Hand-over after the visit to a plumbing wholesaler

They supply fitters who replace worn-out softeners in family houses with hard water. They want a household water softener in one floor-standing cabinet, with resin and salt inside. It has an electronic control that measures the water used and regenerates at night, only when needed. They expect 60,000 a year.

**House and room**
- Niche 400 mm wide and 600 mm deep, pipes and hoses included. A shelf hangs 1,400 mm above the floor, and the lid must open under it.
- Existing 1 inch copper lines, 28.6 mm outside, at 86 mm centres and 970 mm above the floor. They come in from the rear, supply on the right seen from the front.
- Drain and overflow hoses of 12.7 mm bore.
- A 120 V outlet nearby. No mains voltage inside the cabinet.
- Indoors, frost-free, with salt dust and brine about.

**Water**
- 1,100 litres a day at 350 mg/l hardness, with at least three days between regenerations.
- 30 l/min to the taps, losing no more than 1 bar.
- Mains of 1.4 to 8.6 bar, 4 to 40 °C. The certifier adds a 20.7 bar proof test and pressure cycling.
- Untreated water during regeneration is accepted. The taps may pause for half a minute, no longer.

**Owner and fitter**
- Holds three 18 kg bags of salt, poured in over an edge no higher than 1 m.
- The lid opens with one hand, with under 15 N at its edge, and doesn't slam.
- The parts that draw brine can be cleaned without tools.
- If the refill sticks open, no water reaches the floor.
- Two people carry it in: 50 kg at most, dry.

**Our side**
We mould and assemble plastics. We can't form tube ends, and we have no unscrewing moulds.

---

**What a day's water asks of the resin**

The house brings 1,100 l × 350 mg/l = 385 g of hardness a day, or 1,155 g in three days. Standard cation resin takes about 50 g per litre at a moderate salt dose, so 23 litres would just do. I take 32 litres: 1,600 g, or four days. The resin alone weighs 26.9 kg, so a light fibreglass vessel is the way to stay under 50 kg.

**A vessel under fixed pipes**

The ports must sit at 970 mm. They lie 48 mm above the vessel's neck, so the neck is at 922 mm. An 8 inch vessel would need a bed about 1,070 mm deep for 32 litres, which is taller than that. A 12 inch vessel would leave about 21 mm of salt room on each side. The 10 inch vessel, 254 mm across, fits. Its bed ends 126 mm below the top distributor, so it can rise by 18% of its 710 mm in backwash. Cold water lifts it furthest, so the drain plug's flow must be set from the resin maker's curve for 4 °C.

The vessel stands directly in the salt. A dry compartment would leave 0.065 m² of floor, or 50 kg at 0.7 m deep, which is less than the three bags, and a blow mould can't form the partition. Without it the free floor is about 0.10 m². Filled 0.7 m deep at 1.1 kg/l, that holds 77 kg.

**Salt in front, valve behind**

One lid over the whole top, hinged at the rear, would swing about 500 mm above its hinge and hit the shelf. I split the top. A fixed hood covers the valve, and a short lid in front turns about a pivot 1,015 mm up. Its front edge swings on a 236 mm radius, so it reaches 1,251 mm. The rim slopes down to the front, and salt goes in over an edge at about 875 mm. Two 0.3 N m rotary dampers slow the lid.

**One disc for five jobs**

The valve must give service, brine fill, brining, backwash and fast rinse. Solenoid valves would need a coil for each passage, and any one could stick alone. A piston drags its seals across port edges. I choose a rotor disc over eight 45° cells, with five stops in one turn. The house line is open to water at every stop.

The disc can't run on rubber. At full pressure it presses with an estimated 1,900 N at about 30 mm radius; with friction of 0.8 that is 46 N m. A 1.5 mm PTFE sheet lies between disc and rubber seal. At 0.12 the same load takes 6.8 N m, and an estimated 8.5 N m with the stem's seals and thrust washer. A 4 N m gearmotor through 15 and 45 teeth gives 12 N m.

When the drain is open, pressure under the stem's 17 mm top seal lifts the rotor with at most 0.86 MPa × 227 mm² = 195 N. A wave spring holds it down with 400 N. It loses 80 N for each millimetre the cover lifts.

The stem's two flats are unequal, so the cam fits one way. Notches in the cam release a switch at each stop.

**Holding 8.6 bar in plastic**

Valve body and cover are PPE+PS with 30% glass, which creeps less than PP. Rotor and clamp are PP with 30% glass. The cover carries 0.86 MPa × 11,650 mm² = 10 kN, or 1.25 kN on each of eight screws. A flat 4 mm cover would see about 150 MPa, so it is a dome of 120 mm radius under sixteen radial ribs. The clamp is loaded with 4.4 kN at the neck. Its two ribbed halves grip sloped flanges, and clips hold them together.

Each port pushes its copper tube out with 0.86 MPa × 830 mm² = 713 N. A formed bead would take this, but we can't form one. Two sawn copper rings are brazed on instead, and an acetal clip sits between them.

**Brine that stays off the floor**

The controller times the fill. If it runs on, a float in the brinewell lifts a rubber washer against its seat, without power. The float stands from 472 to 532 mm above the floor. A normal refill stays well below it: at 120 g of salt per litre of resin, 3.8 kg of salt takes 10.7 litres of water, which stand about 210 mm deep in salt that is half voids. The overflow elbow follows at 680 mm. A floating ball closes the brine line before air is drawn.

The venturi sits on the valve's left side, under the hood. Its cap closes with a quarter-turn bayonet, because a moulded thread needs an unscrewing mould. Nozzle, screen and gasket then lift out by hand.

**Making 60,000**

- The salt tank is blow-moulded HDPE with 4 mm walls, round corners and holes cut afterwards. Rotational moulding at some 20 minutes a piece would take 20,000 hours a year.
- Rim (PP), cover, lid, faceplate and its support (ABS) are injection moulded with main walls of 2.5 to 3 mm. Windows over the barbs of rim and faceplate save slides there.
- Valve parts are moulded with cores from above and slides for the ports. No parting line crosses a seal.
- The cam gear, snap clips and nozzle are acetal. The pinion is sintered steel, the motor plate galvanised strip.
- Flat rubber parts are cut from sheet; shaped ones are press-cured.
- The riser is 3/4 inch ABS pipe. Riser and port tubes get 20° lead-ins at both ends, so they pass their O-rings without cutting them and fit either way round.

Resin vessel, resin, gearmotor, switch, flow sensor, dampers, spring, O-rings, push-in fittings, hoses and screws are bought. So is the plug-in 24 V supply, which keeps mains voltage out of the cabinet.

**Putting it together**

1. Fit overflow and brinewell in the salt tank.
2. Stand the riser with its basket in the vessel, pour the resin, and lower the vessel in.
3. Snap on the rim; add the top distributor and O-rings.
4. Lower the finished valve, with drive, venturi and port tubes, and close the clamp.
5. Add sensor, hoses, panel support and panel.
6. Close the venturi; lower the brine valve into its well.
7. Press on the hood with its lid.

**Against the brief**

The rounding required below before release is not yet complete in the model: the port clip slots have corners of at most 0.8 mm radius, and the inlet passage meets its port's bore at a sharp edge.

- Niche: width and height met, at 356 mm and, with the lid open, 1,251 mm. Tubes and hose ends stand 31 mm behind the cabinet, 539 mm in all. That leaves 61 mm of depth, in which the drain hose must turn down without kinking; this is to be tested. If it kinks, the drain adaptor needs an elbow.
- Lines and hoses: met. 970 mm up, 86 mm apart, 28.6 mm tube, barbs for 12.7 mm hose.
- Mains voltage: met. 24 V in the cabinet.
- Days between regenerations: four by the sum above; the resin's real capacity is to be tested.
- 30 l/min at 1 bar: to be tested. The narrowest passage is estimated at 208 mm², which gives 2.4 m/s. The resin bed takes more pressure than that, and its loss at 4 °C must first be worked out.
- Water during regeneration: met. The disc turns 8° a second, so the longest move between stops, 90°, takes 11 s.
- 8.6 bar: missed, and the weakest point. The cover is estimated at 25 MPa. Small notches at the port clip slots and one corner of the inlet passage are estimated at 34 MPa. PP with 30% glass has a long-term limit of 27 MPa, which leaves the cover hardly any margin and the notches none, and thicker ports risk voids. Body and cover are therefore in PPE+PS, but its long-term limit in water at 40 °C must still come from its maker's creep curves. Before release the notches need larger radii that still leave the clips their room, that corner must be rounded, and all these stresses must lie under that limit with the trade's usual margin. The PP clamp and venturi and the acetal port clips have no stress figure yet and need one too. Until that is worked out, a valve could burst in a house.
- 20.7 bar proof, cycling, and brine draw at 1.4 bar: to be tested on first samples. Left as they are, the notches would see 34 × 20.7 / 8.6 = 82 MPa in the proof test. The vessel is rated at 10 bar; its maker must confirm that it takes the proof.
- Salt: met. 77 kg, over an edge at 875 mm.
- Lid: about 6 N estimated; force and closing are to be tested.
- Cleaning without tools: met for the brine valve, which lifts out by hand in two lengths. In one piece it would be 811 mm long, and the well's top is 769 mm up, so it would need 1,580 mm of height and the shelf would be in the way. Its riser therefore comes apart by hand at a push-in union above the float. Each length must stay under 1,400 − 769 = 631 mm: the lower one is 587 mm with the union, the upper one 254 mm with its elbow. With the float 100 mm higher, its rod would end 638 mm above the valve's base; it ends at 538 mm. The joint in the riser must be tested for drawing air. For the venturi it is to be tested: the cap turns by hand, but the hood's four tabs let go only when its sides are squeezed in by about 1 mm each.
- Stuck refill: float and overflow are both there. The float's grip on its rod is a friction fit and is to be tested.
- Mass: about 42 kg dry, estimated; to be weighed.
- Regeneration at night, by water used: open. Turbine and sensor are drawn; the controller's circuit and program are still to be designed.
- Salt dust and brine: not shown for the drive. Its galvanised plate and steel pinion must pass a salt-spray test or become stainless.

The brine is made with hard water, and there is no built-in bypass valve; the plumber adds one ahead of the niche, as the 61 mm behind the tubes is too short for it.

design.py (build123d, millimetres) builds the pieces and their assembly, and ends with product, the parts list, where each made piece names the folder of its shop programs. Its other words: bodies: what moves as one, the first standing still; joins: how the copies of a body hold; joints: a tree, each at 0 in the pose drawn; holds_by: the pair that keeps a setting, or hand, or load; stops: copies that meet at the end of a range; couples: gears, screws, belts and cables; followers: pushed along until they touch; cables: drawn only; order: each copy with the way it comes from, and how far; show: about six seconds of the product at work; beside: lies by the product; in_place: wound, tied or threaded where it sits; yearly: how many are made in a year; spec: the ratings, loads, sizes and flows of such a product; turn: leaves its place by turning. Part 1 of 3:

FILE: design.py
"""Electronic demand water softener: resin tank and rotary valve inside a salt cabinet."""

import math
from functools import cache

from build123d import *


DRAFT = 0.6
FAR = 400
WALL = 3  # cabinet mouldings
GATE_FLAT = 0.7  # sinks the gate of a moulding that goes into a close bore
LEAD_ANGLE, LEAD_TIP_R, LEAD_BLEND_R = 20, 0.2, 2  # ISO 3601-2 lead-in on a pipe that passes through an O-ring

# Cabinet
WIDTH, DEPTH, HEIGHT = 356, 508, 1140
SIDE_R, END_R, CORNER_R = 1400, 1500, 78
LEAN = [(780, 0, CORNER_R), (965, 7.5, 84), (1150, 29, 92)]  # height, inset of the wall, corner radius
SEAM_Y, SEAM_Z, SEAM_R = 3, 955, 180  # crest of the rim's upper seam
BACK_SLOPE, LID_SLOPE, PANEL_SLOPE = 7, 20, 50
KNEE_Y, KNEE_Z, KNEE_R = -31, 1042, 70  # where the panel runs into the lid
ROOF_R, ROOF_Y, ROOF_Z, ROOF_EDGE, BEVEL = 750, 20, HEIGHT + 2, 42, 10
RIM_H, RECESS_H, RECESS_D, RECESS_R = 68, 31, 3.5, 30
LID_Y, TONGUE_Y, TONGUE_W, LID_GAP = -100, -47, 260, 1
FOOT_H, FOOT_STEP, FOOT_RAMP, FOOT_R = 50, 3, 22, 22
TANK_WALL, LIP_INSET, LIP_DROP, RAMP, RAMP_H = 4, 7.5, 14, 24, 20
FEET_H, FEET_SIZE, FEET_RAMP, FEET_X, FEET_Y = 5, (64, 54), 20, 84, -197
STAND_D, STAND_RAMP = 220, 25  # the resin tank's foot, and the side of its seat in the floor
FLOOR_Z = FEET_H + TANK_WALL
LEDGE, TRAY_Z, TRAY_HOLE = 28, 891, 136  # rim's ledge, and its floor round the resin tank's neck
BEAM_Y, BEAM_W, BEAM_D, BEAM_Z = -42, 236, 44, 985
LEG_X, LEG_Y = 92, 8  # legs of the faceplate support
RIM_HOOKS, RIM_CATCH, SLOT_H, SLOT_D = (-140, 95), 34, 8, 40  # barbs in the tank's lip
RIM_HOOK_W, RIM_HOOK_T, RIM_BARB, RIM_RAKE = 18, 2.6, 4.2, 10
COVER_TABS, TAB_INSET = (55, 150), 4.2
PORT_NOTCH_W, PORT_NOTCH_Z = 150, 1062
PIVOT_AHEAD, PIVOT_DEEP, LID_OPEN = 48, 11, 130  # lid's pivot, from the knee and under the surface
DAMPER_D, DAMPER_L, DAMPER_SHAFT, DAMPER_FLATS, DAMPER_EAR, DAMPER_PLAY = 12, 20, 8, 6, 10, 0.25
CORD_X, CORD_Y, CORD_D, CORD_BAND, CORD_SCREW = 100, 160, 3, 1.2, 9.5  # clip for the supply's lead, on the rim's floor

# Panel: x across, y up the slope from the knee
WINDOW_W, WINDOW_FOOT, WINDOW_TOP, WINDOW_LEAN, WINDOW_CROWN, WINDOW_R = 268, 24, 102, 9, 900, 36
SCREEN, SCREEN_AT, LAMP_D, LAMP_AT = (60, 40), (-6, 63), 4, (-6, 33)
LEFT_KEYS = [(-54, 76, 13), (-54, 52, 17)]  # x, y, diameter
RIGHT_KEYS = [(40, 73, 17), (40, 52, 17), (63, 79, 17), (63, 65, 17)]
FACE_T, FACE_BACK, FACE_HOOK_Y, FACE_HOOK_L, MAT_T = 2.5, 5.8, 40, 14, 1.2
SUPPORT_W, SUPPORT_Y, SUPPORT_Z, SUPPORT_WALL, SUPPORT_RIM = 264, (-16, 46), 1036, 2.5, 3
SUPPORT_NICHE, NICHE_Z = (72, 30), 1072  # clears the valve's cover
BOARD, BOARD_AT, BOARD_T, BOARD_GAP, SWITCH_H = (172, 70), (4, 59), 1.6, 7.2, 5
BOARD_SCREWS = [(-74, 64), (-40, 30), (-40, 89), (50, 35), (22, 89), (83, 72)]
DISPLAY, DISPLAY_H, LENS_T, LENS_R = (66, 44), 6.2, 0.5, 2
DISPLAY_PINS = [(SCREEN_AT[0] + 2.54 * (k - 1.5), SCREEN_AT[1] + 20) for k in range(4)]
PLUGS = {"sensor": (-66, 30, 2.5), "switch": (-26, 30, 2), "motor": (16, 30, 2.5), "power": (32, 30, 3.96)}  # x and y of pin 1, pitch; no plug fits another's header
WIRE_X, WIRE_Y = 50, 28  # wires leave by two holes in the support

# Resin tank, 10 x 35 inch; heights in the valve count from its neck
VALVE_Y, NECK_Z = 110, 922
RESIN_TANK_D, RESIN_TANK_WALL, DOME_H, RESIN_Z = 254, 4, 85, 730
NECK_D, FLANGE_D, FLANGE_T, FLANGE_SLOPE, NECK_LEDGE = 73, 104, 3.7, 8, 19
RISER_D, RISER_WALL, RISER_L, RISER_LEAD = 26.7, 2.9, 840, 3  # 3/4 inch schedule 40 pipe
BASKET_STEP, BASKET_FOOT, BASKET_SLOT, BASKET_PITCH, BASKET_Z, DISTRIBUTOR_TOP = 25, 20.5, 0.3, 1.5, 88.5, 7.6
TOP_RIM_D, BOTTOM_RIM_D = NECK_D - 0.2, 65.6  # the baskets
CLAMP_BORE, CLAMP_GROOVE_R, CLAMP_R, CLAMP_H, CLAMP_PLAY, KEY_W, KEY_R = 88, 53, 57.5, 20, 0.15, 2, 47
FIN_R, FIN_H, FIN_T, FINS = 63.5, 26, 3, 15  # ribs round each half of the clamp
EAR_T, EAR_H, EAR_L, EYE_L, FINGER_L, FINGER_T, FINGER_W, FINGER_BARB = 4, 14, 26, 8, 11, 1.2, 5, 1  # its ears, and the clip on them

# Valve: eight cells of 45 degrees, counted anticlockwise from the outlet's
PITCH, OUTLET_ANGLE = 45, 157.5
RISER_CELL, TANK_CELL, INLET_CELL = 1, 2, 5
WINDOWS, BRIDGE, DRAINS, BRINE_POCKET, BRINE_SLOT, JET_NOTCHES = (2, 4, 5), 0.5, (3, 6), 7, 6.85, (0.2, 0.85, 6.2)  # the rotor's places in service
STOPS = {"service": 0, "fill": 45, "brining": 135, "backwash": 180, "fast rinse": 270}
VALVE_WALL, WEB, HUB_R, CELL_R, BARREL_R, BOWL_R, DECK_Z, TOP_Z = 4, 3.4, 17, 37.8, 41, 60.9, 78, 114
CONE_Z, CONE_T, GUTTER_Z, RIB_T = 48, 4, 55.2, 3  # the bowl's floor is a ribbed cone
BOLT_R, BOSS_D, LUG_H, SPIGOT_R, COVER_DOME_R = 71.5, 11, 22, 53.3, 120
PORT_X, PORT_Y, PORT_Z, PORT_BORE, PORT_D, PORT_SEAT, PORT_DRAFT = 43, 120, 48, 32.6, 38.5, 47, 0.53
TUBE_D, TUBE_BORE, TUBE_NOSE, TUBE_OUT, TUBE_LEAD = 28.6, 26, 33, 55, 2  # 1 inch copper tube
RING_BORE, RING_T, INNER_RING_D, OUTER_RING_D = 28.8, 3, 32, 33
INNER_RING_L = 6  # reaches past the port's lead-in, and centres the tube beside its O-ring
CLIP_Z, CLIP_T, PORT_SEAL_Z, DRAIN_SEAL_Z = 18, 4, 28, 25  # from a port's mouth
JET_R, JET_CELLS, JET_FACE, JET_Z = 45, (1.85, 1.15), -69, 58  # the venturi's outlet and feed, on the left
SEAL_T, SEAL_BEAD, SEAL_SQUEEZE, SEAL_LIP, SEAL_HUB_R, JET_LOOP_R = 3.2, 0.8, 0.4, 2.5, 9.2, 4.4
WEAR_T, WEAR_EAR, WEAR_KEYS, WEAR_KEY_R, ROTOR_R, POCKET_H = 1.5, (0.9, 2.35), (1.5, 3.5, 6), 52.5, 51.5, 12.5
WEAR_Z = DECK_Z + SEAL_T - SEAL_SQUEEZE
ROTOR_Z = WEAR_Z + WEAR_T
STEM_D, STEM_WAIST_D, STEM_TOP_D, STEM_FLATS = 23.6, 20.8, 17, (6, 7)  # the flats are unequal, so the cam fits one way only
THRUST_Z, THRUST_T, WAVE_BORE, WAVE_D, WAVE_H, WAVE_FREE = 98.5, 2, 28.4, 35.6, 8.5, 13.5
SPRING_Z = THRUST_Z + THRUST_T + WAVE_H
LOWER_SEAL_Z, UPPER_SEAL_Z, STEM_CORD, STEM_SQUEEZE = 112.5, 139.5, 2.65, 0.5
DRAIN_Y, DRAIN_Z, DRAIN_BORE, DRAIN_D, DRAIN_TUBE = 110, 123, 20.2, 26, 15.6
HOSE_BORE, HOSE_D, HOSE_L, TAIL = 12.7, 17.5, 50, (14, 42)  # 1/2 inch hose, and its tail from root to tip
HUB_Z, CAM_Z, GEAR_Z, STEM_Z, PLATE_Z, PLATE_T = 146, 147.3, 151.8, 165, 166, 2
MODULE, GEAR_TEETH, PINION_TEETH, GEAR_W, MOTOR_SHAFT_D, MOTOR_BOSS_D = 2, 45, 15, 10, 8, 14
MOTOR_X = MODULE * (GEAR_TEETH + PINION_TEETH) / 2
CAM_R, CAM_NOTCH, NOTCH_R, JOURNAL_D, BUSH_D = 47.5, 3.5, 10, 20, 24
NOTCH_LAG = 5.65  # each notch lags its stop, where its flank has just released the switch
POST_R, POST_ANGLES = 52.6, (45, 135, 270)
MOTOR_SCREWS = [(MOTOR_X + 13, 14), (MOTOR_X + 13, -14)]
SWITCH_HINGE, SWITCH_REACH, SWITCH_LIFT, SWITCH_RISE, SWITCH_T, SWITCH_PITCH = (-8.6, 7.6), 16, 15, 2.9, 6.4, 9.5
SWITCH_TABS = (-8, 0.8, 8)  # common, normally open, normally closed
SWITCH_AT, SWITCH_FULL = 7.5, 14.5  # the lever's angle at a stop and at its end
SWITCH_GAP = 13.4  # from its screws to the cam; the subminiature roller switch trips at 14.5 +/- 0.8
CUP_BORE, CUP_D, CUP_FLOOR, CUP_TOP, CUP_Y = 29, 37, 7.5, 28, 34  # venturi
CAP_Z, CAP_T, CAP_LUG_W, CUP_LUG_W, CUP_LUG_R, BAYONET_Z, BAYONET_T = 12, 4, 19, 29, 21.5, 16.5, 4
NOZZLE_D, THROAT_D, BRINE_Y, BRINE_X, GASKET_T, FLANGE_SCREW_Z = 1.1, 1.9, -9, 42, 2, -13

# Brinewell, brine valve and overflow
WELL_Y, WELL_D, WELL_WALL, WELL_H, WELL_GAP, WELL_SCREW_Z, WELL_HOLE, WELL_PLAY = -125, 100, 2.5, 760, 30, 720, 6.6, 1.2
SCALE_Z, SCALE_STEP, WELL_SLOT_Z, WELL_SLOT_STEP, WELL_MARKS, TICK_W, TICK_D, WELL_SLOT_D = 140, 75, 15, 8, 8, 2, 0.6, 5
ROD_D, ROD_X, ROD_L, ROD_LIFT, BRINE_D, BRINE_BORE, BRINE_RISER_X, BRINE_RISER_L = 4, -8, 500, 6, 8, 5.5, 26, 795
BRINE_JOINT_Z, UNION_DEPTH, UNION_STOP = 550, 17, 4  # the riser comes apart by hand here, above the float
BASE_T, GALLERY_W, GALLERY_H, FLOAT_D, FLOAT_H, FLOAT_POCKET, GUIDE_Z = 3, 25, 8, 52, 60, 7, 460
ROD_SEAL_D, ROD_SEAL_BORE, ROD_SEAL_T, ROD_TIP, ROD_HEAD_D, ROD_NECK_D = 12, 2.5, 4, 2, 9, 3.4
CAGE_D, CAGE_H, CAGE_SOCKET, CHECK_D, SEAT_D, SEAT_BORE, SEAT_T, SEAT_SQUEEZE = 21, 34, 8, 12, 20.4, 7, 2, 0.4  # air check
SEAT_Z = 2 * BASE_T + GALLERY_H
CAGE_Z = SEAT_Z + SEAT_T - SEAT_SQUEEZE
CHECK_Z = SEAT_Z + SEAT_T + math.sqrt(CHECK_D**2 - SEAT_BORE**2) / 2
ROD_Z = CAGE_Z + CAGE_H - ROD_LIFT - ROD_SEAL_T - ROD_TIP
CHECK_LIFT = ROD_Z - CHECK_Z - CHECK_D / 2
FLOAT_Z = GUIDE_Z + BASE_T
ROD_SEALS = [ROD_Z + ROD_TIP, FLOAT_Z + FLOAT_H - FLOAT_POCKET]  # one shuts the fill, one holds the float and keeps its air in
ROD_SHOULDER = ROD_SEALS[1] - ROD_Z
OVERFLOW_X, OVERFLOW_Z, OVERFLOW_HOLE, OVERFLOW_D = 70, 680, 22, 16  # below the brinewell's screw


def tan(angle):
    return math.tan(math.radians(angle))


def polar(radius, angle):
    return radius * math.cos(math.radians(angle)), radius * math.sin(math.radians(angle))


def turned(*outline):
    """A solid of revolution about z, from (radius, height) points."""
    with BuildPart() as body:
        with BuildSketch(Plane.XZ):
            Polygon(*outline, align=None)
        revolve(axis=Axis.Z)
    return body.part


def pin(d, z0, z1, at=(0, 0), draft=DRAFT):
    """A post or cored hole, d across at z0, that tapers toward z1."""
    return Pos(*at) * turned((0, z0), (d / 2, z0), (d / 2 - abs(z1 - z0) * tan(draft), z1), (0, z1))


def ring(d, bore, z0, z1):
    return turned((bore / 2, z0), (d / 2, z0), (d / 2, z1), (bore / 2, z1))


def pipe(d, bore, length, lead):
    """A pipe with a rounded lead-in for an O-ring; both ends are alike, so that it fits either way round."""
    nose = d / 2 - lead * tan(LEAD_ANGLE)
    with BuildPart() as body:
        with BuildSketch(Plane.XZ) as wall:
            Polygon((bore / 2, 0), (nose, 0), (d / 2, lead), (d / 2, length - lead), (nose, length), (bore / 2, length), align=None)
            _, tips, blends = wall.vertices().group_by(Axis.X)
            fillet(tips, LEAD_TIP_R)
            fillet(blends, LEAD_BLEND_R)
        revolve(axis=Axis.Z)
    return body.part


def drafted(outline, z0, z1, draft=DRAFT):
    """A sketch at z0, extruded with draft toward z1."""
    with BuildPart() as body:
        extrude(outline, amount=abs(z1 - z0), taper=draft)
        if z1 < z0:
            mirror(about=Plane.XY, mode=Mode.REPLACE)
    return Pos(0, 0, z0) * body.part


def slab(size, at, z0, z1, radius=0, draft=DRAFT):
    """A drafted block, or cored pocket, with its full size at z0."""
    with BuildSketch() as outline:
        with Locations(at):
            RectangleRounded(*size, radius) if radius else Rectangle(*size)
    return drafted(outline.sketch, z0, z1, draft)


def gate_flat(r, z=0, draft=0):
    """The plane of a flat for the gate, on the +x side of a rim whose radius is r at the parting z."""
    return Plane((r - GATE_FLAT, 0, z), z_dir=(1, 0, tan(draft)))


def trough(r, height, z0, z1):
    """The outside of a passage along z that lies under a floor, height toward -y."""
    with BuildPart() as body:
        with BuildSketch(Plane.XY.offset(z0)):
            with BuildLine():
                ThreePointArc((r, 0), (0, r), (-r, 0))
                Polyline((-r, 0), (-r - height * tan(1), -height), (r + height * tan(1), -height), (r, 0))
            make_face()
        extrude(amount=z1 - z0, dir=(0, 0, 1))
    return body.part


def hook(length, barb, slope=0, width=14, thick=1.6):
    """A snap arm that hangs from z = 0; its barb points to +x, length below."""
    with BuildPart() as arm:
        with BuildSketch(Plane.XZ):
            Polygon((0, 8), (0, -length), (barb, -length), (barb, -length - 1), (-0.4, -length - 6), (-thick, -length - 6), (-thick - 0.1 - (length + 14) * tan(1.2), 8), align=None)
        extrude(amount=width, dir=(0, 1, tan(slope)), both=True)
        add(slab((20, width), (0, 0), 15, -length - 15), mode=Mode.INTERSECT)
    return arm.part


# Places
ALONG_X, ALONG_Y = Rot(0, 90, 0), Rot(-90, 0, 0)
PANEL = Pos(0, KNEE_Y, KNEE_Z) * Rot(PANEL_SLOPE, 0, 0)
FACE = PANEL * Pos(0, 0, -FACE_BACK)
BOARD_PLACE = FACE * Pos(0, 0, -BOARD_GAP - BOARD_T)
PIVOT = (Pos(0, KNEE_Y, KNEE_Z) * Rot(LID_SLOPE, 0, 0) * Pos(0, -PIVOT_AHEAD, -PIVOT_DEEP)).position
DAMPERS = [Pos(PIVOT) * Rot(0, 0, turn) * Pos(TONGUE_W / 2 - LID_GAP, 0, 0) * ALONG_X for turn in (0, 180)]
VALVE = Pos(0, VALVE_Y, NECK_Z)
INLET, OUTLET = (Pos(x, PORT_Y, PORT_Z) * ALONG_Y for x in (PORT_X, -PORT_X))
DRAIN = Pos(0, DRAIN_Y, DRAIN_Z) * ALONG_Y
BOLTS = [polar(BOLT_R, PITCH * (k + 0.5)) for k in range(8)]
POSTS = [polar(POST_R, angle) for angle in POST_ANGLES]
JETS = [polar(JET_R, OUTLET_ANGLE + PITCH * cell) for cell in JET_CELLS]
JET_X = (JETS[1][1] - JETS[0][1]) / 2
VENTURI = Pos(JET_FACE - CUP_Y, JETS[0][1] + JET_X, JET_Z) * Rot(0, 0, -90)
BRINE_ELBOW = VALVE * VENTURI * Pos(BRINE_X + 5, BRINE_Y)
LEVER = Pos(*SWITCH_HINGE, SWITCH_T / 2) * Rot(0, 0, SWITCH_LIFT - SWITCH_AT)
ROLLER = (LEVER * Pos(SWITCH_REACH, SWITCH_RISE)).position
SWITCH = Pos(-CAM_R - SWITCH_GAP, ROLLER.X, HUB_Z) * Rot(0, 0, -90)
SWITCH_SCREWS = [(SWITCH * Pos(side * SWITCH_PITCH / 2, 0)).position for side in (1, -1)]


def seam_z(y):
    """Height of the rim's upper seam on its straight runs."""
    return SEAM_Z - max((SEAM_Y - y) * tan(LID_SLOPE), (y - SEAM_Y) * tan(BACK_SLOPE))


def lean(z):
    """How far the wall has leaned in at height z."""
    (z0, _, _), (z1, middle, _), (_, top, _) = LEAN
    t = max(z - z0, 0) / (z1 - z0)
    return t * middle + t * (t - 1) * (top - 2 * middle) / 2


def on_side(side, y, z, inset):
    """A place in the right (1) or left (-1) wall, with x pointing outward."""
    return Rot(0, 0, 90 - 90 * side) * Pos(WIDTH / 2 - SIDE_R, 0, z) * Rot(0, 0, side * math.degrees(math.asin(y / SIDE_R))) * Pos(SIDE_R - lean(z) - inset, 0)


WELL_SCREW = on_side(1, WELL_Y, WELL_SCREW_Z, 0) * ALONG_X
WELL = on_side(1, WELL_Y, FLOOR_Z, TANK_WALL + WELL_GAP + WELL_D / 2)
OVERFLOW = Pos(0, DEPTH / 2 - END_R, OVERFLOW_Z) * Rot(0, 0, -math.degrees(math.asin(OVERFLOW_X / END_R))) * Pos(0, END_R) * ALONG_Y
HOOK_PLACES = [on_side(side, y, seam_z(y) - LIP_DROP, LIP_INSET + TANK_WALL + 0.8) * Pos(0, 0, LIP_DROP) for side in (1, -1) for y in RIM_HOOKS]
SLOT_PLACES = [place * Pos(SLOT_D / 2 - 2, 0, -RIM_CATCH - SLOT_H / 2 + 0.3) for place in HOOK_PLACES]
TAB_PLACES = [(on_side(side, y, seam_z(y), TAB_INSET), -side * BACK_SLOPE) for side in (1, -1) for y in COVER_TABS]


# Cabinet
def plan(inset, z=0, corner=CORNER_R):
    """The cabinet's outline: four bulged sides and round corners."""
    with BuildSketch() as outline:
        Rectangle(2 * FAR, 2 * FAR)
        for turn, radius, half in ((0, SIDE_R, WIDTH / 2), (90, END_R, DEPTH / 2), (180, SIDE_R, WIDTH / 2), (270, END_R, DEPTH / 2)):
            with Locations(Rot(0, 0, turn) * Pos(radius - half, 0)):
                Circle(radius - inset, mode=Mode.INTERSECT)
        fillet(outline.vertices(), corner - inset)
    return Pos(0, 0, z) * outline.sketch


@cache
def skin(inset):
    """The leaning wall that tank, rim, cover and lid share."""
    with BuildPart() as body:
        loft([plan(inset + step, z, corner + step) for z, step, corner in LEAN])
    return body.part


def below(y, z, front, back, radius, inset):
    """All that lies under two slopes with a round bend at (y, z), less inset."""
    shift = inset / math.cos(math.radians(front - back) / 2)
    y, z = y + shift * math.sin(math.radians(front + back) / 2), z - shift * math.cos(math.radians(front + back) / 2)
    with BuildPart() as room:
        with BuildSketch(Plane.YZ) as side:
            Polygon((-FAR, -FAR), (FAR, -FAR), (FAR, z + (FAR - y) * tan(back)), (y, z), (-FAR, z - (FAR + y) * tan(front)), align=None)
            fillet(side.vertices().sort_by_distance((y, z, 0))[0], radius + (inset if back > front else -inset))
        extrude(amount=FAR, both=True)
    return room.part


def seam(drop=0, inset=0):
    return below(SEAM_Y, SEAM_Z - drop, LID_SLOPE, -BACK_SLOPE, SEAM_R, inset)


def deck(inset):
    return below(KNEE_Y, KNEE_Z, LID_SLOPE, PANEL_SLOPE, KNEE_R, inset)


@cache
def hood(inset):
    """Cover and lid as one body: a domed roof, the sloping panel and a bevel all round."""
    with BuildPart() as body:
        add(skin(inset))
        with Locations(Location((0, ROOF_Y, ROOF_Z - ROOF_R), (90, 0, -90))):
            Sphere(ROOF_R - inset, mode=Mode.INTERSECT)
        fillet(body.faces().filter_by(GeomType.SPHERE)[0].edges(), ROOF_EDGE - inset)
        add(deck(inset), mode=Mode.INTERSECT)
        top = [face for face in body.faces() if face.geom_type in (GeomType.PLANE, GeomType.CYLINDER) and face.normal_at().Z > 0.5]
        chamfer([edge for face in top for edge in face.edges() if sum(edge in other.edges() for other in top) == 1], BEVEL - inset / 2)
    return body.part

def lid_room(grow):
    """The part of the hood that is the lid, with its tongue."""
    top = KNEE_Z + 10
    with BuildSketch() as outline:
        with Locations((0, LID_Y + grow + (top - PIVOT.Z) * tan(1.2))):
            Rectangle(2 * FAR, FAR, align=(Align.CENTER, Align.MAX))
        with Locations((0, TONGUE_Y + grow + math.copysign(0.5, grow))):
            Rectangle(TONGUE_W + 2 * (grow + (top - PIVOT.Z) * tan(1.2)), FAR / 2, align=(Align.CENTER, Align.MAX))
    return drafted(outline.sketch, top, 800, 1.2)


def shoulder(inset, drop):
    """The tank's wall, which ramps inward from drop under the rim's lower edge."""
    with BuildPart() as body:
        add(skin(inset) & seam(RIM_H, drop - RAMP_H + inset * tan(RAMP / 2)))
        crest = body.faces().filter_by(GeomType.CYLINDER)[0]
        chamfer(crest.edges().sort_by(Axis.X)[0], RAMP_H * tan(RAMP), RAMP_H, reference=crest)
    return body.part

def tank_body(inset):
    top = FOOT_H + inset * tan(FOOT_RAMP / 2)
    step = top - FOOT_STEP / tan(FOOT_RAMP)
    with BuildPart() as body:
        add(drafted(plan(FOOT_STEP + inset), step, FEET_H + inset, 2))
        fillet(body.edges().group_by(Axis.Z)[0], FOOT_R - inset)
        add(drafted(plan(inset), top, step, FOOT_RAMP))
        extrude(plan(inset, top), amount=LEAN[0][0] - top)
        shrink = inset * tan(FEET_RAMP / 2)
        with Locations((FEET_X, FEET_Y), (-FEET_X, FEET_Y)):
            add(slab([size - 2 * shrink for size in FEET_SIZE], (0, 0), FEET_H + inset, inset, 24 - shrink, 90 - FEET_RAMP))
        seat = STAND_D / 2 + 1.5 + (TANK_WALL - inset) * tan(STAND_RAMP / 2)  # locates the resin tank, and is the cabinet's rear foot
        add(Pos(0, VALVE_Y, inset) * turned((0, 0), (seat, 0), (seat + (FEET_H + 1) / tan(STAND_RAMP), FEET_H + 1), (0, FEET_H + 1)))
        add([shoulder(inset, 2.4), skin(LIP_INSET + inset)])
    return body.part


def make_salt_tank():
    with BuildPart() as tank:
        add(tank_body(0))
        add(tank_body(TANK_WALL), mode=Mode.SUBTRACT)
        add(seam(LIP_DROP), mode=Mode.INTERSECT)
        with Locations(SLOT_PLACES):
            Cylinder(SLOT_D / 2, SLOT_H, mode=Mode.SUBTRACT)
        with Locations(WELL_SCREW):
            Cylinder(WELL_HOLE / 2, 4 * TANK_WALL, mode=Mode.SUBTRACT)
        with Locations(OVERFLOW):
            Cylinder(OVERFLOW_HOLE / 2, 4 * TANK_WALL, mode=Mode.SUBTRACT)
    return tank.part


def rim_well(y0, y1, z, inset):
    """A well in the rim's ledge, between y0 and y1, down to z."""
    with BuildSketch() as outline:
        add(plan(LEDGE + 6 - inset))
        with Locations((0, (y0 + y1) / 2)):
            Rectangle(WIDTH, y1 - y0 + 2 * inset, mode=Mode.INTERSECT)
    return drafted(outline.sketch, SEAM_Z + 5, z - inset, 1)


@cache
def rim_body(inset):
    with BuildPart() as recess:
        with BuildSketch(Plane.YZ) as side:
            y = LID_Y - LID_GAP - 2 + inset
            z = seam_z(y) - RECESS_H - inset
            Polygon((y + 3, z + 100), (-FAR, z + 100), (-FAR, z - (FAR + y) * tan(LID_SLOPE)), (y, z), align=None)
            fillet(side.vertices().sort_by_distance((y, z, 0))[0], RECESS_R + inset)
        extrude(amount=FAR, both=True)
        add(skin(RECESS_D + inset), mode=Mode.SUBTRACT)
    with BuildPart() as body:
        add(skin(inset) & seam(0, inset))
        add(recess.part, mode=Mode.SUBTRACT)
        add([rim_well(-FAR, BEAM_Y - 14, 780, inset), rim_well(BEAM_Y + 14, FAR, TRAY_Z, inset)], mode=Mode.SUBTRACT)
        add(slab((BEAM_W - 2 * inset, BEAM_D - 2 * inset), (0, BEAM_Y), 830, BEAM_Z - inset, 10 - inset, 1))
        for side in (1, -1):
            add(slab((40 - 2 * inset, 72 - 2 * inset), (side * LEG_X, LEG_Y - 16), 830, BEAM_Z - inset, 10 - inset, 1))
    return body.part


def rim_openings():
    """Windows over the barbs, slots for the cover's tabs, and holes for the neck and the brine tube."""
    rake = Plane(Pos(RIM_BARB, 0, -RIM_CATCH) * Rot(0, -RIM_RAKE, 0))  # the barbs are undercut, so that a pull draws them in
    window = split(slab((RIM_BARB + 1.2, RIM_HOOK_W + 1), (RIM_BARB / 2 + 0.2, 0), 10, -RIM_CATCH - 2), rake, mode=Mode.PRIVATE)
    slots = [place * slab((4, 15.4), (-1.6, 0), 5, -6) for place, _ in TAB_PLACES]
    holes = [pin(TRAY_HOLE, TRAY_Z + 1, TRAY_Z - WALL, (0, VALVE_Y)), pin(12, TRAY_Z + 1, TRAY_Z - WALL, (BRINE_ELBOW.position.X, BRINE_ELBOW.position.Y))]
    return [place * window for place in HOOK_PLACES] + slots + holes


def make_rim():
    with BuildPart() as rim:
        add(rim_body(0))
        add(rim_body(WALL), mode=Mode.SUBTRACT)
        add([seam(RIM_H), shoulder(0, 2.05) - skin(2 * WALL)], mode=Mode.SUBTRACT)
        add([place * hook(RIM_CATCH, RIM_BARB, 0, RIM_HOOK_W, RIM_HOOK_T) & seam(0, 1) for place in HOOK_PLACES])
        for at, z in (((LEG_X, LEG_Y), BEAM_Z), ((-LEG_X, LEG_Y), BEAM_Z), ((CORD_X + CORD_SCREW, CORD_Y), TRAY_Z)):
            add(pin(9, z - 1, z - 15, at))
            add(pin(3.4, z, z - 13, at), mode=Mode.SUBTRACT)
        add(rim_openings(), mode=Mode.SUBTRACT)
    return rim.part


def window(grow=0):
    """The panel's window: leaning sides and a crowned top."""
    half, foot = WINDOW_W / 2 + grow, WINDOW_FOOT - grow
    with BuildSketch() as outline:
        Polygon((-half, foot), (half, foot), (half - 120 * tan(WINDOW_LEAN), foot + 120), (120 * tan(WINDOW_LEAN) - half, foot + 120), align=None)
        with Locations(Pos(0, WINDOW_TOP - WINDOW_CROWN) * Rot(0, 0, -90)):
            Circle(WINDOW_CROWN + grow, mode=Mode.INTERSECT)
        fillet(outline.vertices().group_by(Axis.Y)[-1], WINDOW_R + grow)
        fillet(outline.vertices().group_by(Axis.Y)[0], 6 + grow)
    return outline.sketch


def damper_seat(length, play=DAMPER_PLAY):
    """The seat for a damper's flatted shaft; without play, the shaft itself."""
    with BuildPart() as shaft:
        Cylinder((DAMPER_SHAFT + play) / 2, length, align=(Align.CENTER, Align.CENTER, Align.MIN))
        Box(DAMPER_FLATS + play, 2 * DAMPER_SHAFT, 2 * length, mode=Mode.INTERSECT)
    return shaft.part


def make_top_cover():
    with BuildPart() as room:
        add(hood(WALL))
        add(lid_room(LID_GAP + WALL) & slab((2 * FAR, FAR), (0, TONGUE_Y - 2 - FAR / 2), HEIGHT, 800), mode=Mode.SUBTRACT)
    with BuildPart() as cover:
        add(hood(0))
        add([room.part, lid_room(LID_GAP)], mode=Mode.SUBTRACT)
        add(seam(), mode=Mode.SUBTRACT)
        with BuildPart(mode=Mode.SUBTRACT):
            extrude(PANEL * Pos(0, -7, -8) * window(), amount=14, dir=(0, 0, 1))
        add(slab((PORT_NOTCH_W, 80), (0, DEPTH / 2), 900, PORT_NOTCH_Z, draft=2), mode=Mode.SUBTRACT)
        for place, slope in TAB_PLACES:
            add(place * hook(WALL + 0.2, 1.4, slope))
            add((place * slab((8, 15.8), (1, 0), 75, -5) & hood(1)) - seam())
        add([place * damper_seat(8) for place in DAMPERS], mode=Mode.SUBTRACT)
    return cover.part


def damper_bores(length):
    """For each side: the damper's bore, its screw's hole, and a hole that cores out the boss."""
    grow = 2 * length * tan(DRAFT)
    return [[place * pin(DAMPER_D, length, -DAMPER_L - 1, draft=0), place * pin(2.7 + grow, length, -DAMPER_L - 1, (DAMPER_EAR, 0)),
             Pos(0, 4.9, 8.2) * place * pin(3.6 + grow, length, 3 - DAMPER_L)] for place in DAMPERS]


def make_salt_lid():
    with BuildPart() as cheeks:
        with BuildSketch(Plane.YZ):
            with Locations((PIVOT.Y, PIVOT.Z)):
                Polygon((-200, 20), (-200, -105), (-30, -55), (10, -15), (24, 20), align=None)
        extrude(amount=TONGUE_W / 2, both=True)
        add(slab((TONGUE_W - 1.6, FAR), (0, PIVOT.Y), KNEE_Z, 900), mode=Mode.INTERSECT)
        add(slab((TONGUE_W - 7.6, FAR), (0, PIVOT.Y), PIVOT.Z - 106, KNEE_Z + 10), mode=Mode.SUBTRACT)
    with BuildPart() as bosses:
        with BuildSketch(Plane.YZ):
            with Locations((PIVOT.Y, PIVOT.Z)):
                Circle(8.5)
                Polygon((-8.5, 0), (-3.2, -DAMPER_EAR - 3.2), (3.2, -DAMPER_EAR - 3.2), (8.5, 0), (8.8, 15), (-8.8, 15), align=None)
        extrude(amount=TONGUE_W / 2 - 2, both=True)
        add(slab((TONGUE_W - 2 * (LID_GAP + DAMPER_L), 40), (0, PIVOT.Y), PIVOT.Z - 14, PIVOT.Z + 16), mode=Mode.SUBTRACT)
    with BuildPart() as lid:
        add(hood(0))
        add(hood(WALL), mode=Mode.SUBTRACT)
        add([cheeks.part & hood(1), bosses.part & deck(1)])
        for side in (1, -1):
            add(slab((3.2, 14), (side * 60, 3 - DEPTH / 2), 950, 855) & hood(1))  # rests on the rim
            add(slab((60, 8), (side * (TONGUE_W / 2 + 27), LID_Y - 1), PIVOT.Z, PIVOT.Z - 55) & hood(1))  # backs the shoulder that stops the lid
        add(lid_room(-LID_GAP), mode=Mode.INTERSECT)
        add(seam(), mode=Mode.SUBTRACT)
        for bores in damper_bores(1):
            add(bores, mode=Mode.SUBTRACT)
    return lid.part


def make_damper():
    with BuildPart() as damper:
        with BuildSketch(Plane.XY.offset(-DAMPER_L - 0.1)):
            SlotCenterPoint((DAMPER_EAR / 2, 0), (DAMPER_EAR, 0), 7)
            with Locations((DAMPER_EAR, 0)):
                Circle(1.6, mode=Mode.SUBTRACT)
        extrude(amount=-2)
        add(pin(DAMPER_D - 0.2, 0, -DAMPER_L - 2.1, draft=0))
        add([pin(DAMPER_SHAFT + 0.1, 0, -10, draft=0), pin(10.1, -7.95, -12.05, draft=0)], mode=Mode.SUBTRACT)
    return damper.part


def make_damper_shaft():
    with BuildPart() as shaft:
        add(damper_seat(7, play=0))
        add([pin(DAMPER_SHAFT, 2 * LID_GAP - 0.2, -10, draft=0), pin(10, -8, -12, draft=0)])
    return shaft.part


# Panel
def key_outline(keys, grow=0):
    with BuildSketch() as outline:
        for x, y, d in keys:
            with Locations((x, y)):
                Circle(d / 2 + grow)
    return outline.sketch


FACE_HOOKS = [Pos(side * (SUPPORT_W / 2 + SUPPORT_RIM), FACE_HOOK_Y) * Rot(0, 0, 90 + 90 * side) for side in (1, -1)]


def face_windows():
    return [place * slab((2.4, 15), (1, 0), FACE_T + 1, -FACE_HOOK_L - 0.1) for place in FACE_HOOKS]


def make_faceplate():
    with BuildPart() as plate:
        add(drafted(window(10), 0, FACE_T))
        add([place * hook(FACE_HOOK_L + 0.1, 1.5) & slab((FAR, FAR), (0, 0), 1, -30) for place in FACE_HOOKS])
        add([slab((120, 1.5), (0, y), 0, -3) for y in (21.4, 104.9)])  # stand against the support's front and back walls
        for at in BOARD_SCREWS:
            add(pin(6, 0, -BOARD_GAP, at))
            add(pin(2.3, -BOARD_GAP, 0.7, at, draft=0), mode=Mode.SUBTRACT)
        with BuildSketch():
            add(key_outline(LEFT_KEYS + RIGHT_KEYS, 0.3))
            with Locations(SCREEN_AT):
                RectangleRounded(*SCREEN, 1.5)
            with Locations(LAMP_AT):
                Circle(LAMP_D / 2)
        extrude(amount=FACE_T, mode=Mode.SUBTRACT)
        add(face_windows(), mode=Mode.SUBTRACT)
    return plate.part


def make_keypad(keys):
    """Rubber keys on a mat, whose feet stand on the board."""
    box = key_outline(keys, 2).bounding_box()
    with BuildPart() as pad:
        add(slab((box.size.X, box.size.Y), (box.center().X, box.center().Y), 0, -MAT_T, 2))
        extrude(key_outline(keys), amount=FACE_T + 1)
        for x, y, _ in keys:
            add(pin(5, -MAT_T, SWITCH_H + 0.2 - BOARD_GAP, (x, y)))
        for x in (box.min.X + 2, box.max.X - 2):
            for y in (box.min.Y + 2, box.max.Y - 2):
                add(pin(3.4, -MAT_T, -BOARD_GAP, (x, y)))
    return pad.part


def make_left_keypad():
    return make_keypad(LEFT_KEYS)


def make_right_keypad():
    return make_keypad(RIGHT_KEYS)


def make_lens():
    with BuildPart() as lens:
        with BuildSketch():
            RectangleRounded(*DISPLAY, LENS_R)
        extrude(amount=LENS_T)
    return lens.part


def make_controller():
    with BuildPart() as board:
        with BuildSketch():
            with Locations(BOARD_AT):
                Rectangle(*BOARD)
            with Locations(BOARD_SCREWS):
                Circle(1.6, mode=Mode.SUBTRACT)
            with Locations(DISPLAY_PINS):
                Circle(0.5, mode=Mode.SUBTRACT)
        extrude(amount=BOARD_T)
    return board.part


def make_display():
    with BuildPart() as display:
        with Locations((*SCREEN_AT, DISPLAY_H)):
            Box(*DISPLAY, 2.8, align=(Align.CENTER, Align.CENTER, Align.MAX))
            with GridLocations(DISPLAY[0] - 3, DISPLAY[1] - 3, 2, 2):
                Box(3, 3, DISPLAY_H, align=(Align.CENTER, Align.CENTER, Align.MAX))
        add([pin(0.9, DISPLAY_H - 1, -BOARD_T - 1.5, at, draft=0) for at in DISPLAY_PINS])
    return display.part


def support_body(inset, top=HEIGHT):
    y0, y1 = SUPPORT_Y
    with BuildSketch() as outline:
        with Locations((0, (y0 + y1) / 2)):
            Rectangle(SUPPORT_W - 2 * inset + 1.2, y1 - y0 - 2 * inset + 1.2)
        fillet(outline.vertices().group_by(Axis.Y)[-1], 45 - inset)
        fillet(outline.vertices().group_by(Axis.Y)[0], 6 - inset)
    niche = slab((SUPPORT_NICHE[0] + 2 * inset, SUPPORT_NICHE[1] + 2 * inset), (0, y1 + 5), SUPPORT_Z - 4, NICHE_Z + inset)
    return drafted(outline.sketch, top, SUPPORT_Z + inset) - niche


def make_faceplate_support():
    with BuildPart() as support:
        add(support_body(0))
        add(split(support_body(-SUPPORT_RIM), Plane(FACE).offset(-SUPPORT_WALL), mode=Mode.PRIVATE))
        catch = (FACE * Pos(0, FACE_HOOK_Y, -FACE_HOOK_L)).position.Y
        for y in (catch - 2.5, catch + 2.5):  # ribs that the faceplate's hooks catch under
            add(split(support_body(-SUPPORT_RIM), Plane(FACE).offset(-FACE_HOOK_L), mode=Mode.PRIVATE) & slab((FAR, 2.4), (0, y), 1090, SUPPORT_Z))
        for side in (1, -1):
            add(slab((28, 24), (side * LEG_X, LEG_Y), SUPPORT_Z + 1, BEAM_Z, 7, 1))
            add(slab((28 - 2 * SUPPORT_WALL, 24 - 2 * SUPPORT_WALL), (side * LEG_X, LEG_Y), SUPPORT_Z + 3, BEAM_Z + SUPPORT_WALL, 7 - SUPPORT_WALL, 1), mode=Mode.SUBTRACT)
            add(pin(4.6, BEAM_Z + 3, BEAM_Z, (side * LEG_X, LEG_Y), 0), mode=Mode.SUBTRACT)
        add(support_body(SUPPORT_WALL), mode=Mode.SUBTRACT)
        add([pin(20, SUPPORT_Z + 3, SUPPORT_Z, (x, WIRE_Y)) for x in (WIRE_X, -WIRE_X)], mode=Mode.SUBTRACT)
        split(bisect_by=Plane(FACE), keep=Keep.BOTTOM)
    return support.part


# Resin tank
def vessel(inset, neck_d, top):
    """A cylinder with elliptical ends and a neck."""
    r, z0, z1 = RESIN_TANK_D / 2 - inset, FLOOR_Z + 4 + DOME_H, NECK_Z - 21 - DOME_H
    with BuildPart() as body:
        with BuildSketch(Plane.XZ):
            with Locations((0, z0), (0, z1)):
                Ellipse(r, DOME_H - inset)
            Polygon((0, z0), (r, z0), (r, z1), (0, z1), align=None)
            Polygon((0, z1), (neck_d / 2, z1), (neck_d / 2, top), (0, top), align=None)
            split(bisect_by=Plane.YZ)
        revolve(axis=Axis.Z)
    return body.part


def flange_z(r):
    return FLANGE_T + (FLANGE_D / 2 - r) * tan(FLANGE_SLOPE)


def make_resin_tank():
    with BuildPart() as tank:
        add(vessel(0, 86, NECK_Z))
        add(ring(STAND_D, STAND_D - 12, TANK_WALL, FLOOR_Z + 50))
        with Locations((0, 0, NECK_Z)):
            add(turned((0, 0), (FLANGE_D / 2, 0), (FLANGE_D / 2, -FLANGE_T), (42, -flange_z(42)), (0, -flange_z(42))))
            add([pin(NECK_D + 0.4, 0, -NECK_LEDGE, draft=0), pin(NECK_D + 7.8, 0, -6.2, draft=0)], mode=Mode.SUBTRACT)
        add(vessel(RESIN_TANK_WALL, 66, NECK_Z), mode=Mode.SUBTRACT)
    return tank.part


def make_resin():
    with BuildPart() as bed:
        add(vessel(RESIN_TANK_WALL + 0.05, 66, NECK_Z))
        split(bisect_by=Plane.XY.offset(RESIN_Z), keep=Keep.BOTTOM)
        add([Pos(0, 0, BASKET_Z) * basket_cup(-0.2), pin(30.4, 0, BASKET_Z, draft=0), pin(66, BASKET_Z - 3.2, BASKET_Z + 3, draft=0), pin(33, BASKET_Z, BASKET_Z + 21), pin(RISER_D + 0.2, BASKET_Z, NECK_Z, draft=0)], mode=Mode.SUBTRACT)
    return bed.part


def make_riser():
    with BuildPart() as riser:
        add(pipe(RISER_D, RISER_D - 2 * RISER_WALL, RISER_L, RISER_LEAD))
    return riser.part


def basket_cup(inset):
    """A cup with two treads, which hangs from z = 0."""
    floor = 0.75 * inset
    return turned((0, floor - 2 * BASKET_STEP), (23.7 - inset, floor - 2 * BASKET_STEP), (24 - inset, floor - BASKET_STEP), (31.7 - inset, floor - BASKET_STEP), (32 - inset, 0), (0, 0))


def basket(rim_d):
    """Each tread has four V-shaped ring slots, finer outside than the resin's beads, and eight ribs across them."""
    with BuildPart() as cup:
        add([basket_cup(0), pin(rim_d, 0, -3)])
        split(bisect_by=gate_flat(rim_d / 2), keep=Keep.BOTTOM)
        add(basket_cup(1.6), mode=Mode.SUBTRACT)
        for r0, z in ((24.9, -BASKET_STEP), (17.1, -2 * BASKET_STEP)):
            for r in (r0 + k * BASKET_PITCH for k in range(4)):
                add(turned((r - BASKET_SLOT / 2, z), (r + BASKET_SLOT / 2, z), (r + 0.26, z + 1.2), (r - 0.26, z + 1.2)), mode=Mode.SUBTRACT)
            with PolarLocations(r0 + 2.2, 8):
                add(slab((6.6, 1.6), (0, 0), z, z + 3))
    return cup.part


def make_top_distributor():
    with BuildPart() as top:
        add(basket(TOP_RIM_D))
        add([pin(33, 1 - 2 * BASKET_STEP, 4.5), pin(30.8, 4.5, DISTRIBUTOR_TOP)])  # pushes the riser's O-ring into its socket
        add(pin(RISER_D + 1.7, -2 * BASKET_STEP, DISTRIBUTOR_TOP), mode=Mode.SUBTRACT)
    return top.part


def make_bottom_distributor():
    tread = -2 * BASKET_STEP
    with BuildPart() as bottom:
        add([basket(BOTTOM_RIM_D), pin(30, tread, tread - BASKET_FOOT)])
        add(pin(26.8, tread + 2, tread - BASKET_FOOT + 1.6), mode=Mode.SUBTRACT)
    return bottom.part


def make_distributor_cap():
    with BuildPart() as cap:
        add(turned((RISER_D / 2 + 0.2, 20), (RISER_D / 2 + 2.4, 20), (RISER_D / 2 + 2.6, 2.5), (32.7, 2.5), (BOTTOM_RIM_D / 2, 0), (30.35, 0), (29.9, -3), (28.3, -3), (28.2, 0), (11, 0), (11, 2.5), (RISER_D / 2 + 0.02, 2.5)))
        split(bisect_by=gate_flat(BOTTOM_RIM_D / 2), keep=Keep.BOTTOM)
    return cap.part


def clamp_room():
    """The clamp's bore, and its groove, which has play on the two flanges."""
    r, lip, root = CLAMP_BORE / 2, flange_z(CLAMP_BORE / 2) + CLAMP_PLAY, flange_z(CLAMP_GROOVE_R) + CLAMP_PLAY
    with BuildPart() as room:
        with BuildSketch(Plane.XZ) as section:
            Polygon((0, FIN_H), (r, FIN_H), (r, lip), (CLAMP_GROOVE_R, root), (CLAMP_GROOVE_R, -root), (r, -lip), (r, -FIN_H), (0, -FIN_H), align=None)
            fillet(section.vertices().group_by(Axis.X)[-1], 1)
        revolve(axis=Axis.Z)
    return room.part

def make_clamp_half():
    """A ribbed channel. Each ear has a lead-in of 15 degrees, and a groove for its clip's finger with a way out of 30."""
    groove, tip, low = CLAMP_R + 0.5 + EYE_L + FINGER_L, CLAMP_R + EAR_L, EAR_T - FINGER_BARB - 0.1
    with BuildPart() as clamp:
        add(turned((40, 0), (CLAMP_R, 0), (CLAMP_R - 0.2, CLAMP_H / 2 - 1.5), (40, CLAMP_H / 2 + 0.5)))
        fin = turned((40, 0), (FIN_R, 0), (FIN_R - 0.2, FIN_H / 2 - 5), (FIN_R - 5, FIN_H / 2), (CLAMP_GROOVE_R - 1, FIN_H / 2), (40, CLAMP_H / 2)) & slab((FAR, FIN_T), (FAR / 2, 0), 0, FIN_H)
        with PolarLocations(0, FINS, -77, 154, endpoint=True):
            add(fin)
        for side in (1, -1):
            with BuildSketch(mode=Mode.PRIVATE) as ear:
                Polygon(*[(x, side * y) for x, y in ((0, CLAMP_R - 3), (EAR_T, CLAMP_R - 3), (EAR_T, groove - 3.4), (low, groove - 0.5), (low, groove + 0.5), (EAR_T, groove + 2.2), (EAR_T, tip - 4), (low, tip), (0, tip))][::side], align=None)
            add(drafted(ear.sketch, 0, EAR_H / 2))
        mirror(about=Plane.XY)
        add(clamp_room(), mode=Mode.SUBTRACT)
        Box(KEY_W, 2 * KEY_R + 1, CLAMP_H, align=(Align.CENTER, Align.CENTER, Align.MIN), mode=Mode.SUBTRACT)
        split(bisect_by=Plane.YZ)
    return clamp.part


def make_clamp_clip():
    """A stiff eye holds the ears together; two light fingers keep it on, and it is pulled off by its flange."""
    x, barb = EAR_T + 0.15, EYE_L + FINGER_L
    with BuildPart() as clip:
        add([slab((2 * x + 5, EAR_H + 6), (0, 0), EYE_L, 0, 2), slab((2 * x + 5, EAR_H + 16), (0, 0), EYE_L, EYE_L - 2.5, 4)])
        add(slab((2 * x + 0.1, EAR_H + 0.8), (0, 0), 0, EYE_L), mode=Mode.SUBTRACT)
        with BuildSketch(Plane.XZ, mode=Mode.PRIVATE) as finger:
            Polygon((x, EYE_L), (x + FINGER_T + 0.2, EYE_L), (x + FINGER_T - 0.1, barb + 1.7), (x, barb + 1.7), (EAR_T - FINGER_BARB, barb + 0.4), (EAR_T - FINGER_BARB, barb - 0.4), (x - 0.1, barb - 2.9), align=None)
        with PolarLocations(0, 2):
            add(extrude(finger.sketch, FINGER_W, both=True, mode=Mode.PRIVATE) & slab((FAR, FINGER_W), (0, 0), EYE_L, 2 * barb))
    return clip.part


# Valve
def cell(index, r0, r1, web=WEB, span=PITCH):
    """A sector with round corners, about the middle of that cell, less half a web on each side."""
    with BuildSketch() as sector:
        Circle(r1)
        Circle(r0, mode=Mode.SUBTRACT)
        for side in (1, -1):
            with Locations(Rot(0, 0, OUTLET_ANGLE + PITCH * index + side * span / 2) * Pos(0, side * (FAR - web) / 2)):
                Rectangle(FAR, FAR, mode=Mode.SUBTRACT)
        fillet(sector.vertices(), 1.5)
    return sector.sketch


def cell_window(index):
    return cell(index, HUB_R + 1.3, CELL_R - 1.3, WEB + 2.6)


def spoke(index, r0, r1, width):
    with BuildSketch() as bar:
        with Locations(Rot(0, 0, OUTLET_ANGLE + PITCH * index) * Pos((r0 + r1) / 2, 0)):
            Rectangle(r1 - r0, width)
    return bar.sketch


def port_bore(port):
    """Wider at its mouth, so that the O-ring passes the clip's slots unharmed. Two ribs stop the inlet's tube; the outlet's key and seat the turbine support."""
    r, (height, end) = PORT_BORE / 2, (5.6, -TUBE_NOSE - 0.3) if port is INLET else (2, 4 - PORT_SEAT)
    bore = turned((0, 1), (r + 0.72, 1), (r + 0.52, -CLIP_Z - 2.6), (r, -CLIP_Z - 4.6), (r - 0.87, 3.5 - PORT_Y), (0, 3.5 - PORT_Y))
    return port * (bore - [slab((3.5, 2 * height), (0, y), -PORT_Y, end, draft=PORT_DRAFT) for y in (16.4, -16.4)])


def clip_slots(tube_d):
    return [Pos(side * (tube_d / 2 + 3.8), 0, -CLIP_Z) * ALONG_Y * slab((10, CLIP_T + 0.6), (0, 0), -20, 20, 0.8, 0.5) for side in (1, -1)]


def jet_bores():
    """The venturi's two sockets, with a lead-in for their O-rings, and its screw holes; cored from the left."""
    bores = []
    for x, y in JETS:
        place, depth = Pos(JET_FACE, y, JET_Z) * ALONG_X, x - JET_FACE + 2.8
        bores.append(place * turned((0, -1), (5.9, -1), (5, 1.8), (5, 6.5), (4.2, 6.5), (3.7, depth), (0, depth)))
        bores.append(place * pin(2.9, -1, 32.5, (-FLANGE_SCREW_Z, 0), 0))
    return bores


def gutter(grow=0):
    """The room between the barrel and the bowl's cone."""
    slope = math.atan2(DECK_Z - 4 - CONE_Z, BOWL_R + 4.2 - BARREL_R)
    z, r = CONE_Z + (CONE_T - grow) / math.cos(slope), BOWL_R - 0.2 + grow
    return turned((BARREL_R + 0.3 - grow, DECK_Z), (BARREL_R + 0.5 - grow, GUTTER_Z - grow), (BARREL_R + (GUTTER_Z - grow - z) / math.tan(slope), GUTTER_Z - grow), (r, z + (r - BARREL_R) * math.tan(slope)), (r + 0.05, DECK_Z))


def make_valve_body():
    floor, hub = 3.2, RISER_D / 2
    with BuildPart() as body:
        add(turned((0, -11), (18.4, -11), (18.6, 0), (33.2, 0), (33.4, -15.5), (NECK_D / 2 - 1.3, -15.5), (NECK_D / 2 - 0.15, -12), (NECK_D / 2, 0), (FLANGE_D / 2, 0), (FLANGE_D / 2, FLANGE_T), (BARREL_R, flange_z(BARREL_R)),
                   (BARREL_R, CONE_Z + 3.5), (BARREL_R + 3.8, CONE_Z + 4.1), (BOWL_R + 4.2, DECK_Z - 4), (BOWL_R + 3.8, TOP_Z), (BOWL_R + 0.15, TOP_Z), (BOWL_R - 0.15, DECK_Z), (0, DECK_Z)))
        add(drafted(cell(INLET_CELL, CELL_R + 1, BOWL_R, -2.6), DECK_Z - 1, PORT_Z + 4, 0))
        for side in (1, -1):
            port = Pos(side * PORT_X, 0, PORT_Z) * ALONG_Y * pin(PORT_D + 2 * (PORT_Y + 2) * tan(PORT_DRAFT), -2, PORT_Y, draft=PORT_DRAFT)
            add(split(port, Plane((side * PORT_X, -0.8, 0), z_dir=(-side * tan(2), 1, 0)), mode=Mode.PRIVATE))
        add(gutter() - [port * pin(PORT_BORE + 3.6, -PORT_Y, 0, draft=0) for port in (INLET, OUTLET)], mode=Mode.SUBTRACT)
        add([pin(BOSS_D - 0.4, DECK_Z - 4, TOP_Z, at) for at in BOLTS] + [drafted(spoke(k, BOWL_R + 1, BOLT_R - 2, 4), DECK_Z - 4, TOP_Z) for k in range(8)])
        add([drafted(spoke(k, CELL_R + 1, BOWL_R + 1, RIB_T + 0.4), GUTTER_Z - 1, DECK_Z) & gutter(1) for k in (0, 3, 4, 5, 6, 7)])  # tie the cone to the barrel, as the venturi's sockets do
        add([drafted(spoke(k / 2, 57.2, BOWL_R + 1, RIB_T - 0.2), DECK_Z - 6.5, TOP_Z - 6) for k in range(16)])  # carry the cover's O-ring
        add([drafted(spoke(k, WEAR_KEY_R, 58, RIB_T), GUTTER_Z + 8, ROTOR_Z + 4) & (gutter(1) + pin(FAR, DECK_Z, TOP_Z)) for k in WEAR_KEYS])
        add(slab((KEY_W - 0.3, 2.4), (0, KEY_R - 1.2), 9, FLANGE_T, draft=0))  # keys the clamp
        for x, y in JETS:
            with BuildSketch(mode=Mode.PRIVATE) as socket:
                Circle(7.6)
                with Locations((-FLANGE_SCREW_Z, 0)):
                    Circle(4.1)
                    Rectangle(7, 3.4, align=(Align.MAX, Align.CENTER))
            add([Pos(0, y, JET_Z) * ALONG_X * drafted(socket.sketch, x + 6, JET_FACE), pin(2 * JET_LOOP_R + 4, JET_Z + 2, DECK_Z, (x, y))])
        add(Pos(*JETS[1], JET_Z + FLANGE_SCREW_Z) * ALONG_X * pin(8.2, 6, 8.5, draft=0))  # runs the shorter screw boss into the barrel, so that its slide can draw
        add(Pos(*JETS[0], JET_Z + FLANGE_SCREW_Z) * ALONG_Y * slab((24, 10), (-1, 0.5), -8, -0.3), mode=Mode.SUBTRACT)  # cores out the longer screw boss
        add([drafted(cell(k, HUB_R, CELL_R), DECK_Z, floor, PORT_DRAFT) for k in range(8)], mode=Mode.SUBTRACT)
        add(drafted(cell(RISER_CELL, hub - 2.5, HUB_R + 6), DECK_Z, 14), mode=Mode.SUBTRACT)
        add(drafted(cell(TANK_CELL, 18.7, 33.1, 5.6), floor + 1, 0), mode=Mode.SUBTRACT)
        add(drafted(cell(INLET_CELL, BARREL_R, BOWL_R - VALVE_WALL, 5.4), DECK_Z, PORT_Z + 5), mode=Mode.SUBTRACT)
        add(turned((0, -11), (hub + 3.3, -11), (hub + 2.4, -8.5), (hub + 2.4, -4.5), (hub + 0.4, -4.5), (hub - 0.4, DECK_Z - 4), (0, DECK_Z - 4)), mode=Mode.SUBTRACT)
        add([pin(5, DECK_Z, JET_Z, at) for at in JETS] + [pin(4.1, TOP_Z, DECK_Z, at, 0.5) for at in BOLTS] + jet_bores(), mode=Mode.SUBTRACT)
        for port in (INLET, OUTLET):
            add([port_bore(port), *[port * slot for slot in clip_slots(TUBE_D)]], mode=Mode.SUBTRACT)
    return body.part


def make_rotor_seal():
    """Beads press the wear plate against the rotor. Lips straddle the walls between the cells, and two spigots enter the venturi's holes, so it fits one way only."""
    flat, rim = SEAL_T - SEAL_BEAD, (CELL_R + BARREL_R) / 2
    section = [(-1, flat), (1, flat), (0.3, SEAL_T), (-0.3, SEAL_T)]

    def loop(r):
        return turned(*[(r + x, z) for x, z in section])

    with BuildPart() as seal:
        add([pin(2 * BARREL_R, 0, flat), *[pin(2 * JET_LOOP_R + 3, 0, flat, at) for at in JETS]])
        with BuildSketch(Plane.YZ.offset(SEAL_HUB_R), mode=Mode.PRIVATE) as bead:
            Polygon(*section, align=None)
        with PolarLocations(0, 8):
            add(extrude(bead.sketch, amount=rim - SEAL_HUB_R, mode=Mode.PRIVATE))
        add([loop(SEAL_HUB_R), loop(rim), *[Pos(*at) * loop(JET_LOOP_R) for at in JETS]])
        add([drafted(cell(k, HUB_R + 0.05, CELL_R - 0.05, WEB + 0.1), 0, -SEAL_LIP) for k in range(8)] + [pin(4.9, 0, -SEAL_LIP, at) for at in JETS])
        add([drafted(cell_window(k), flat, -SEAL_LIP) for k in range(8)] + [pin(3, flat, -SEAL_LIP, at) for at in JETS], mode=Mode.SUBTRACT)
    return seal.part
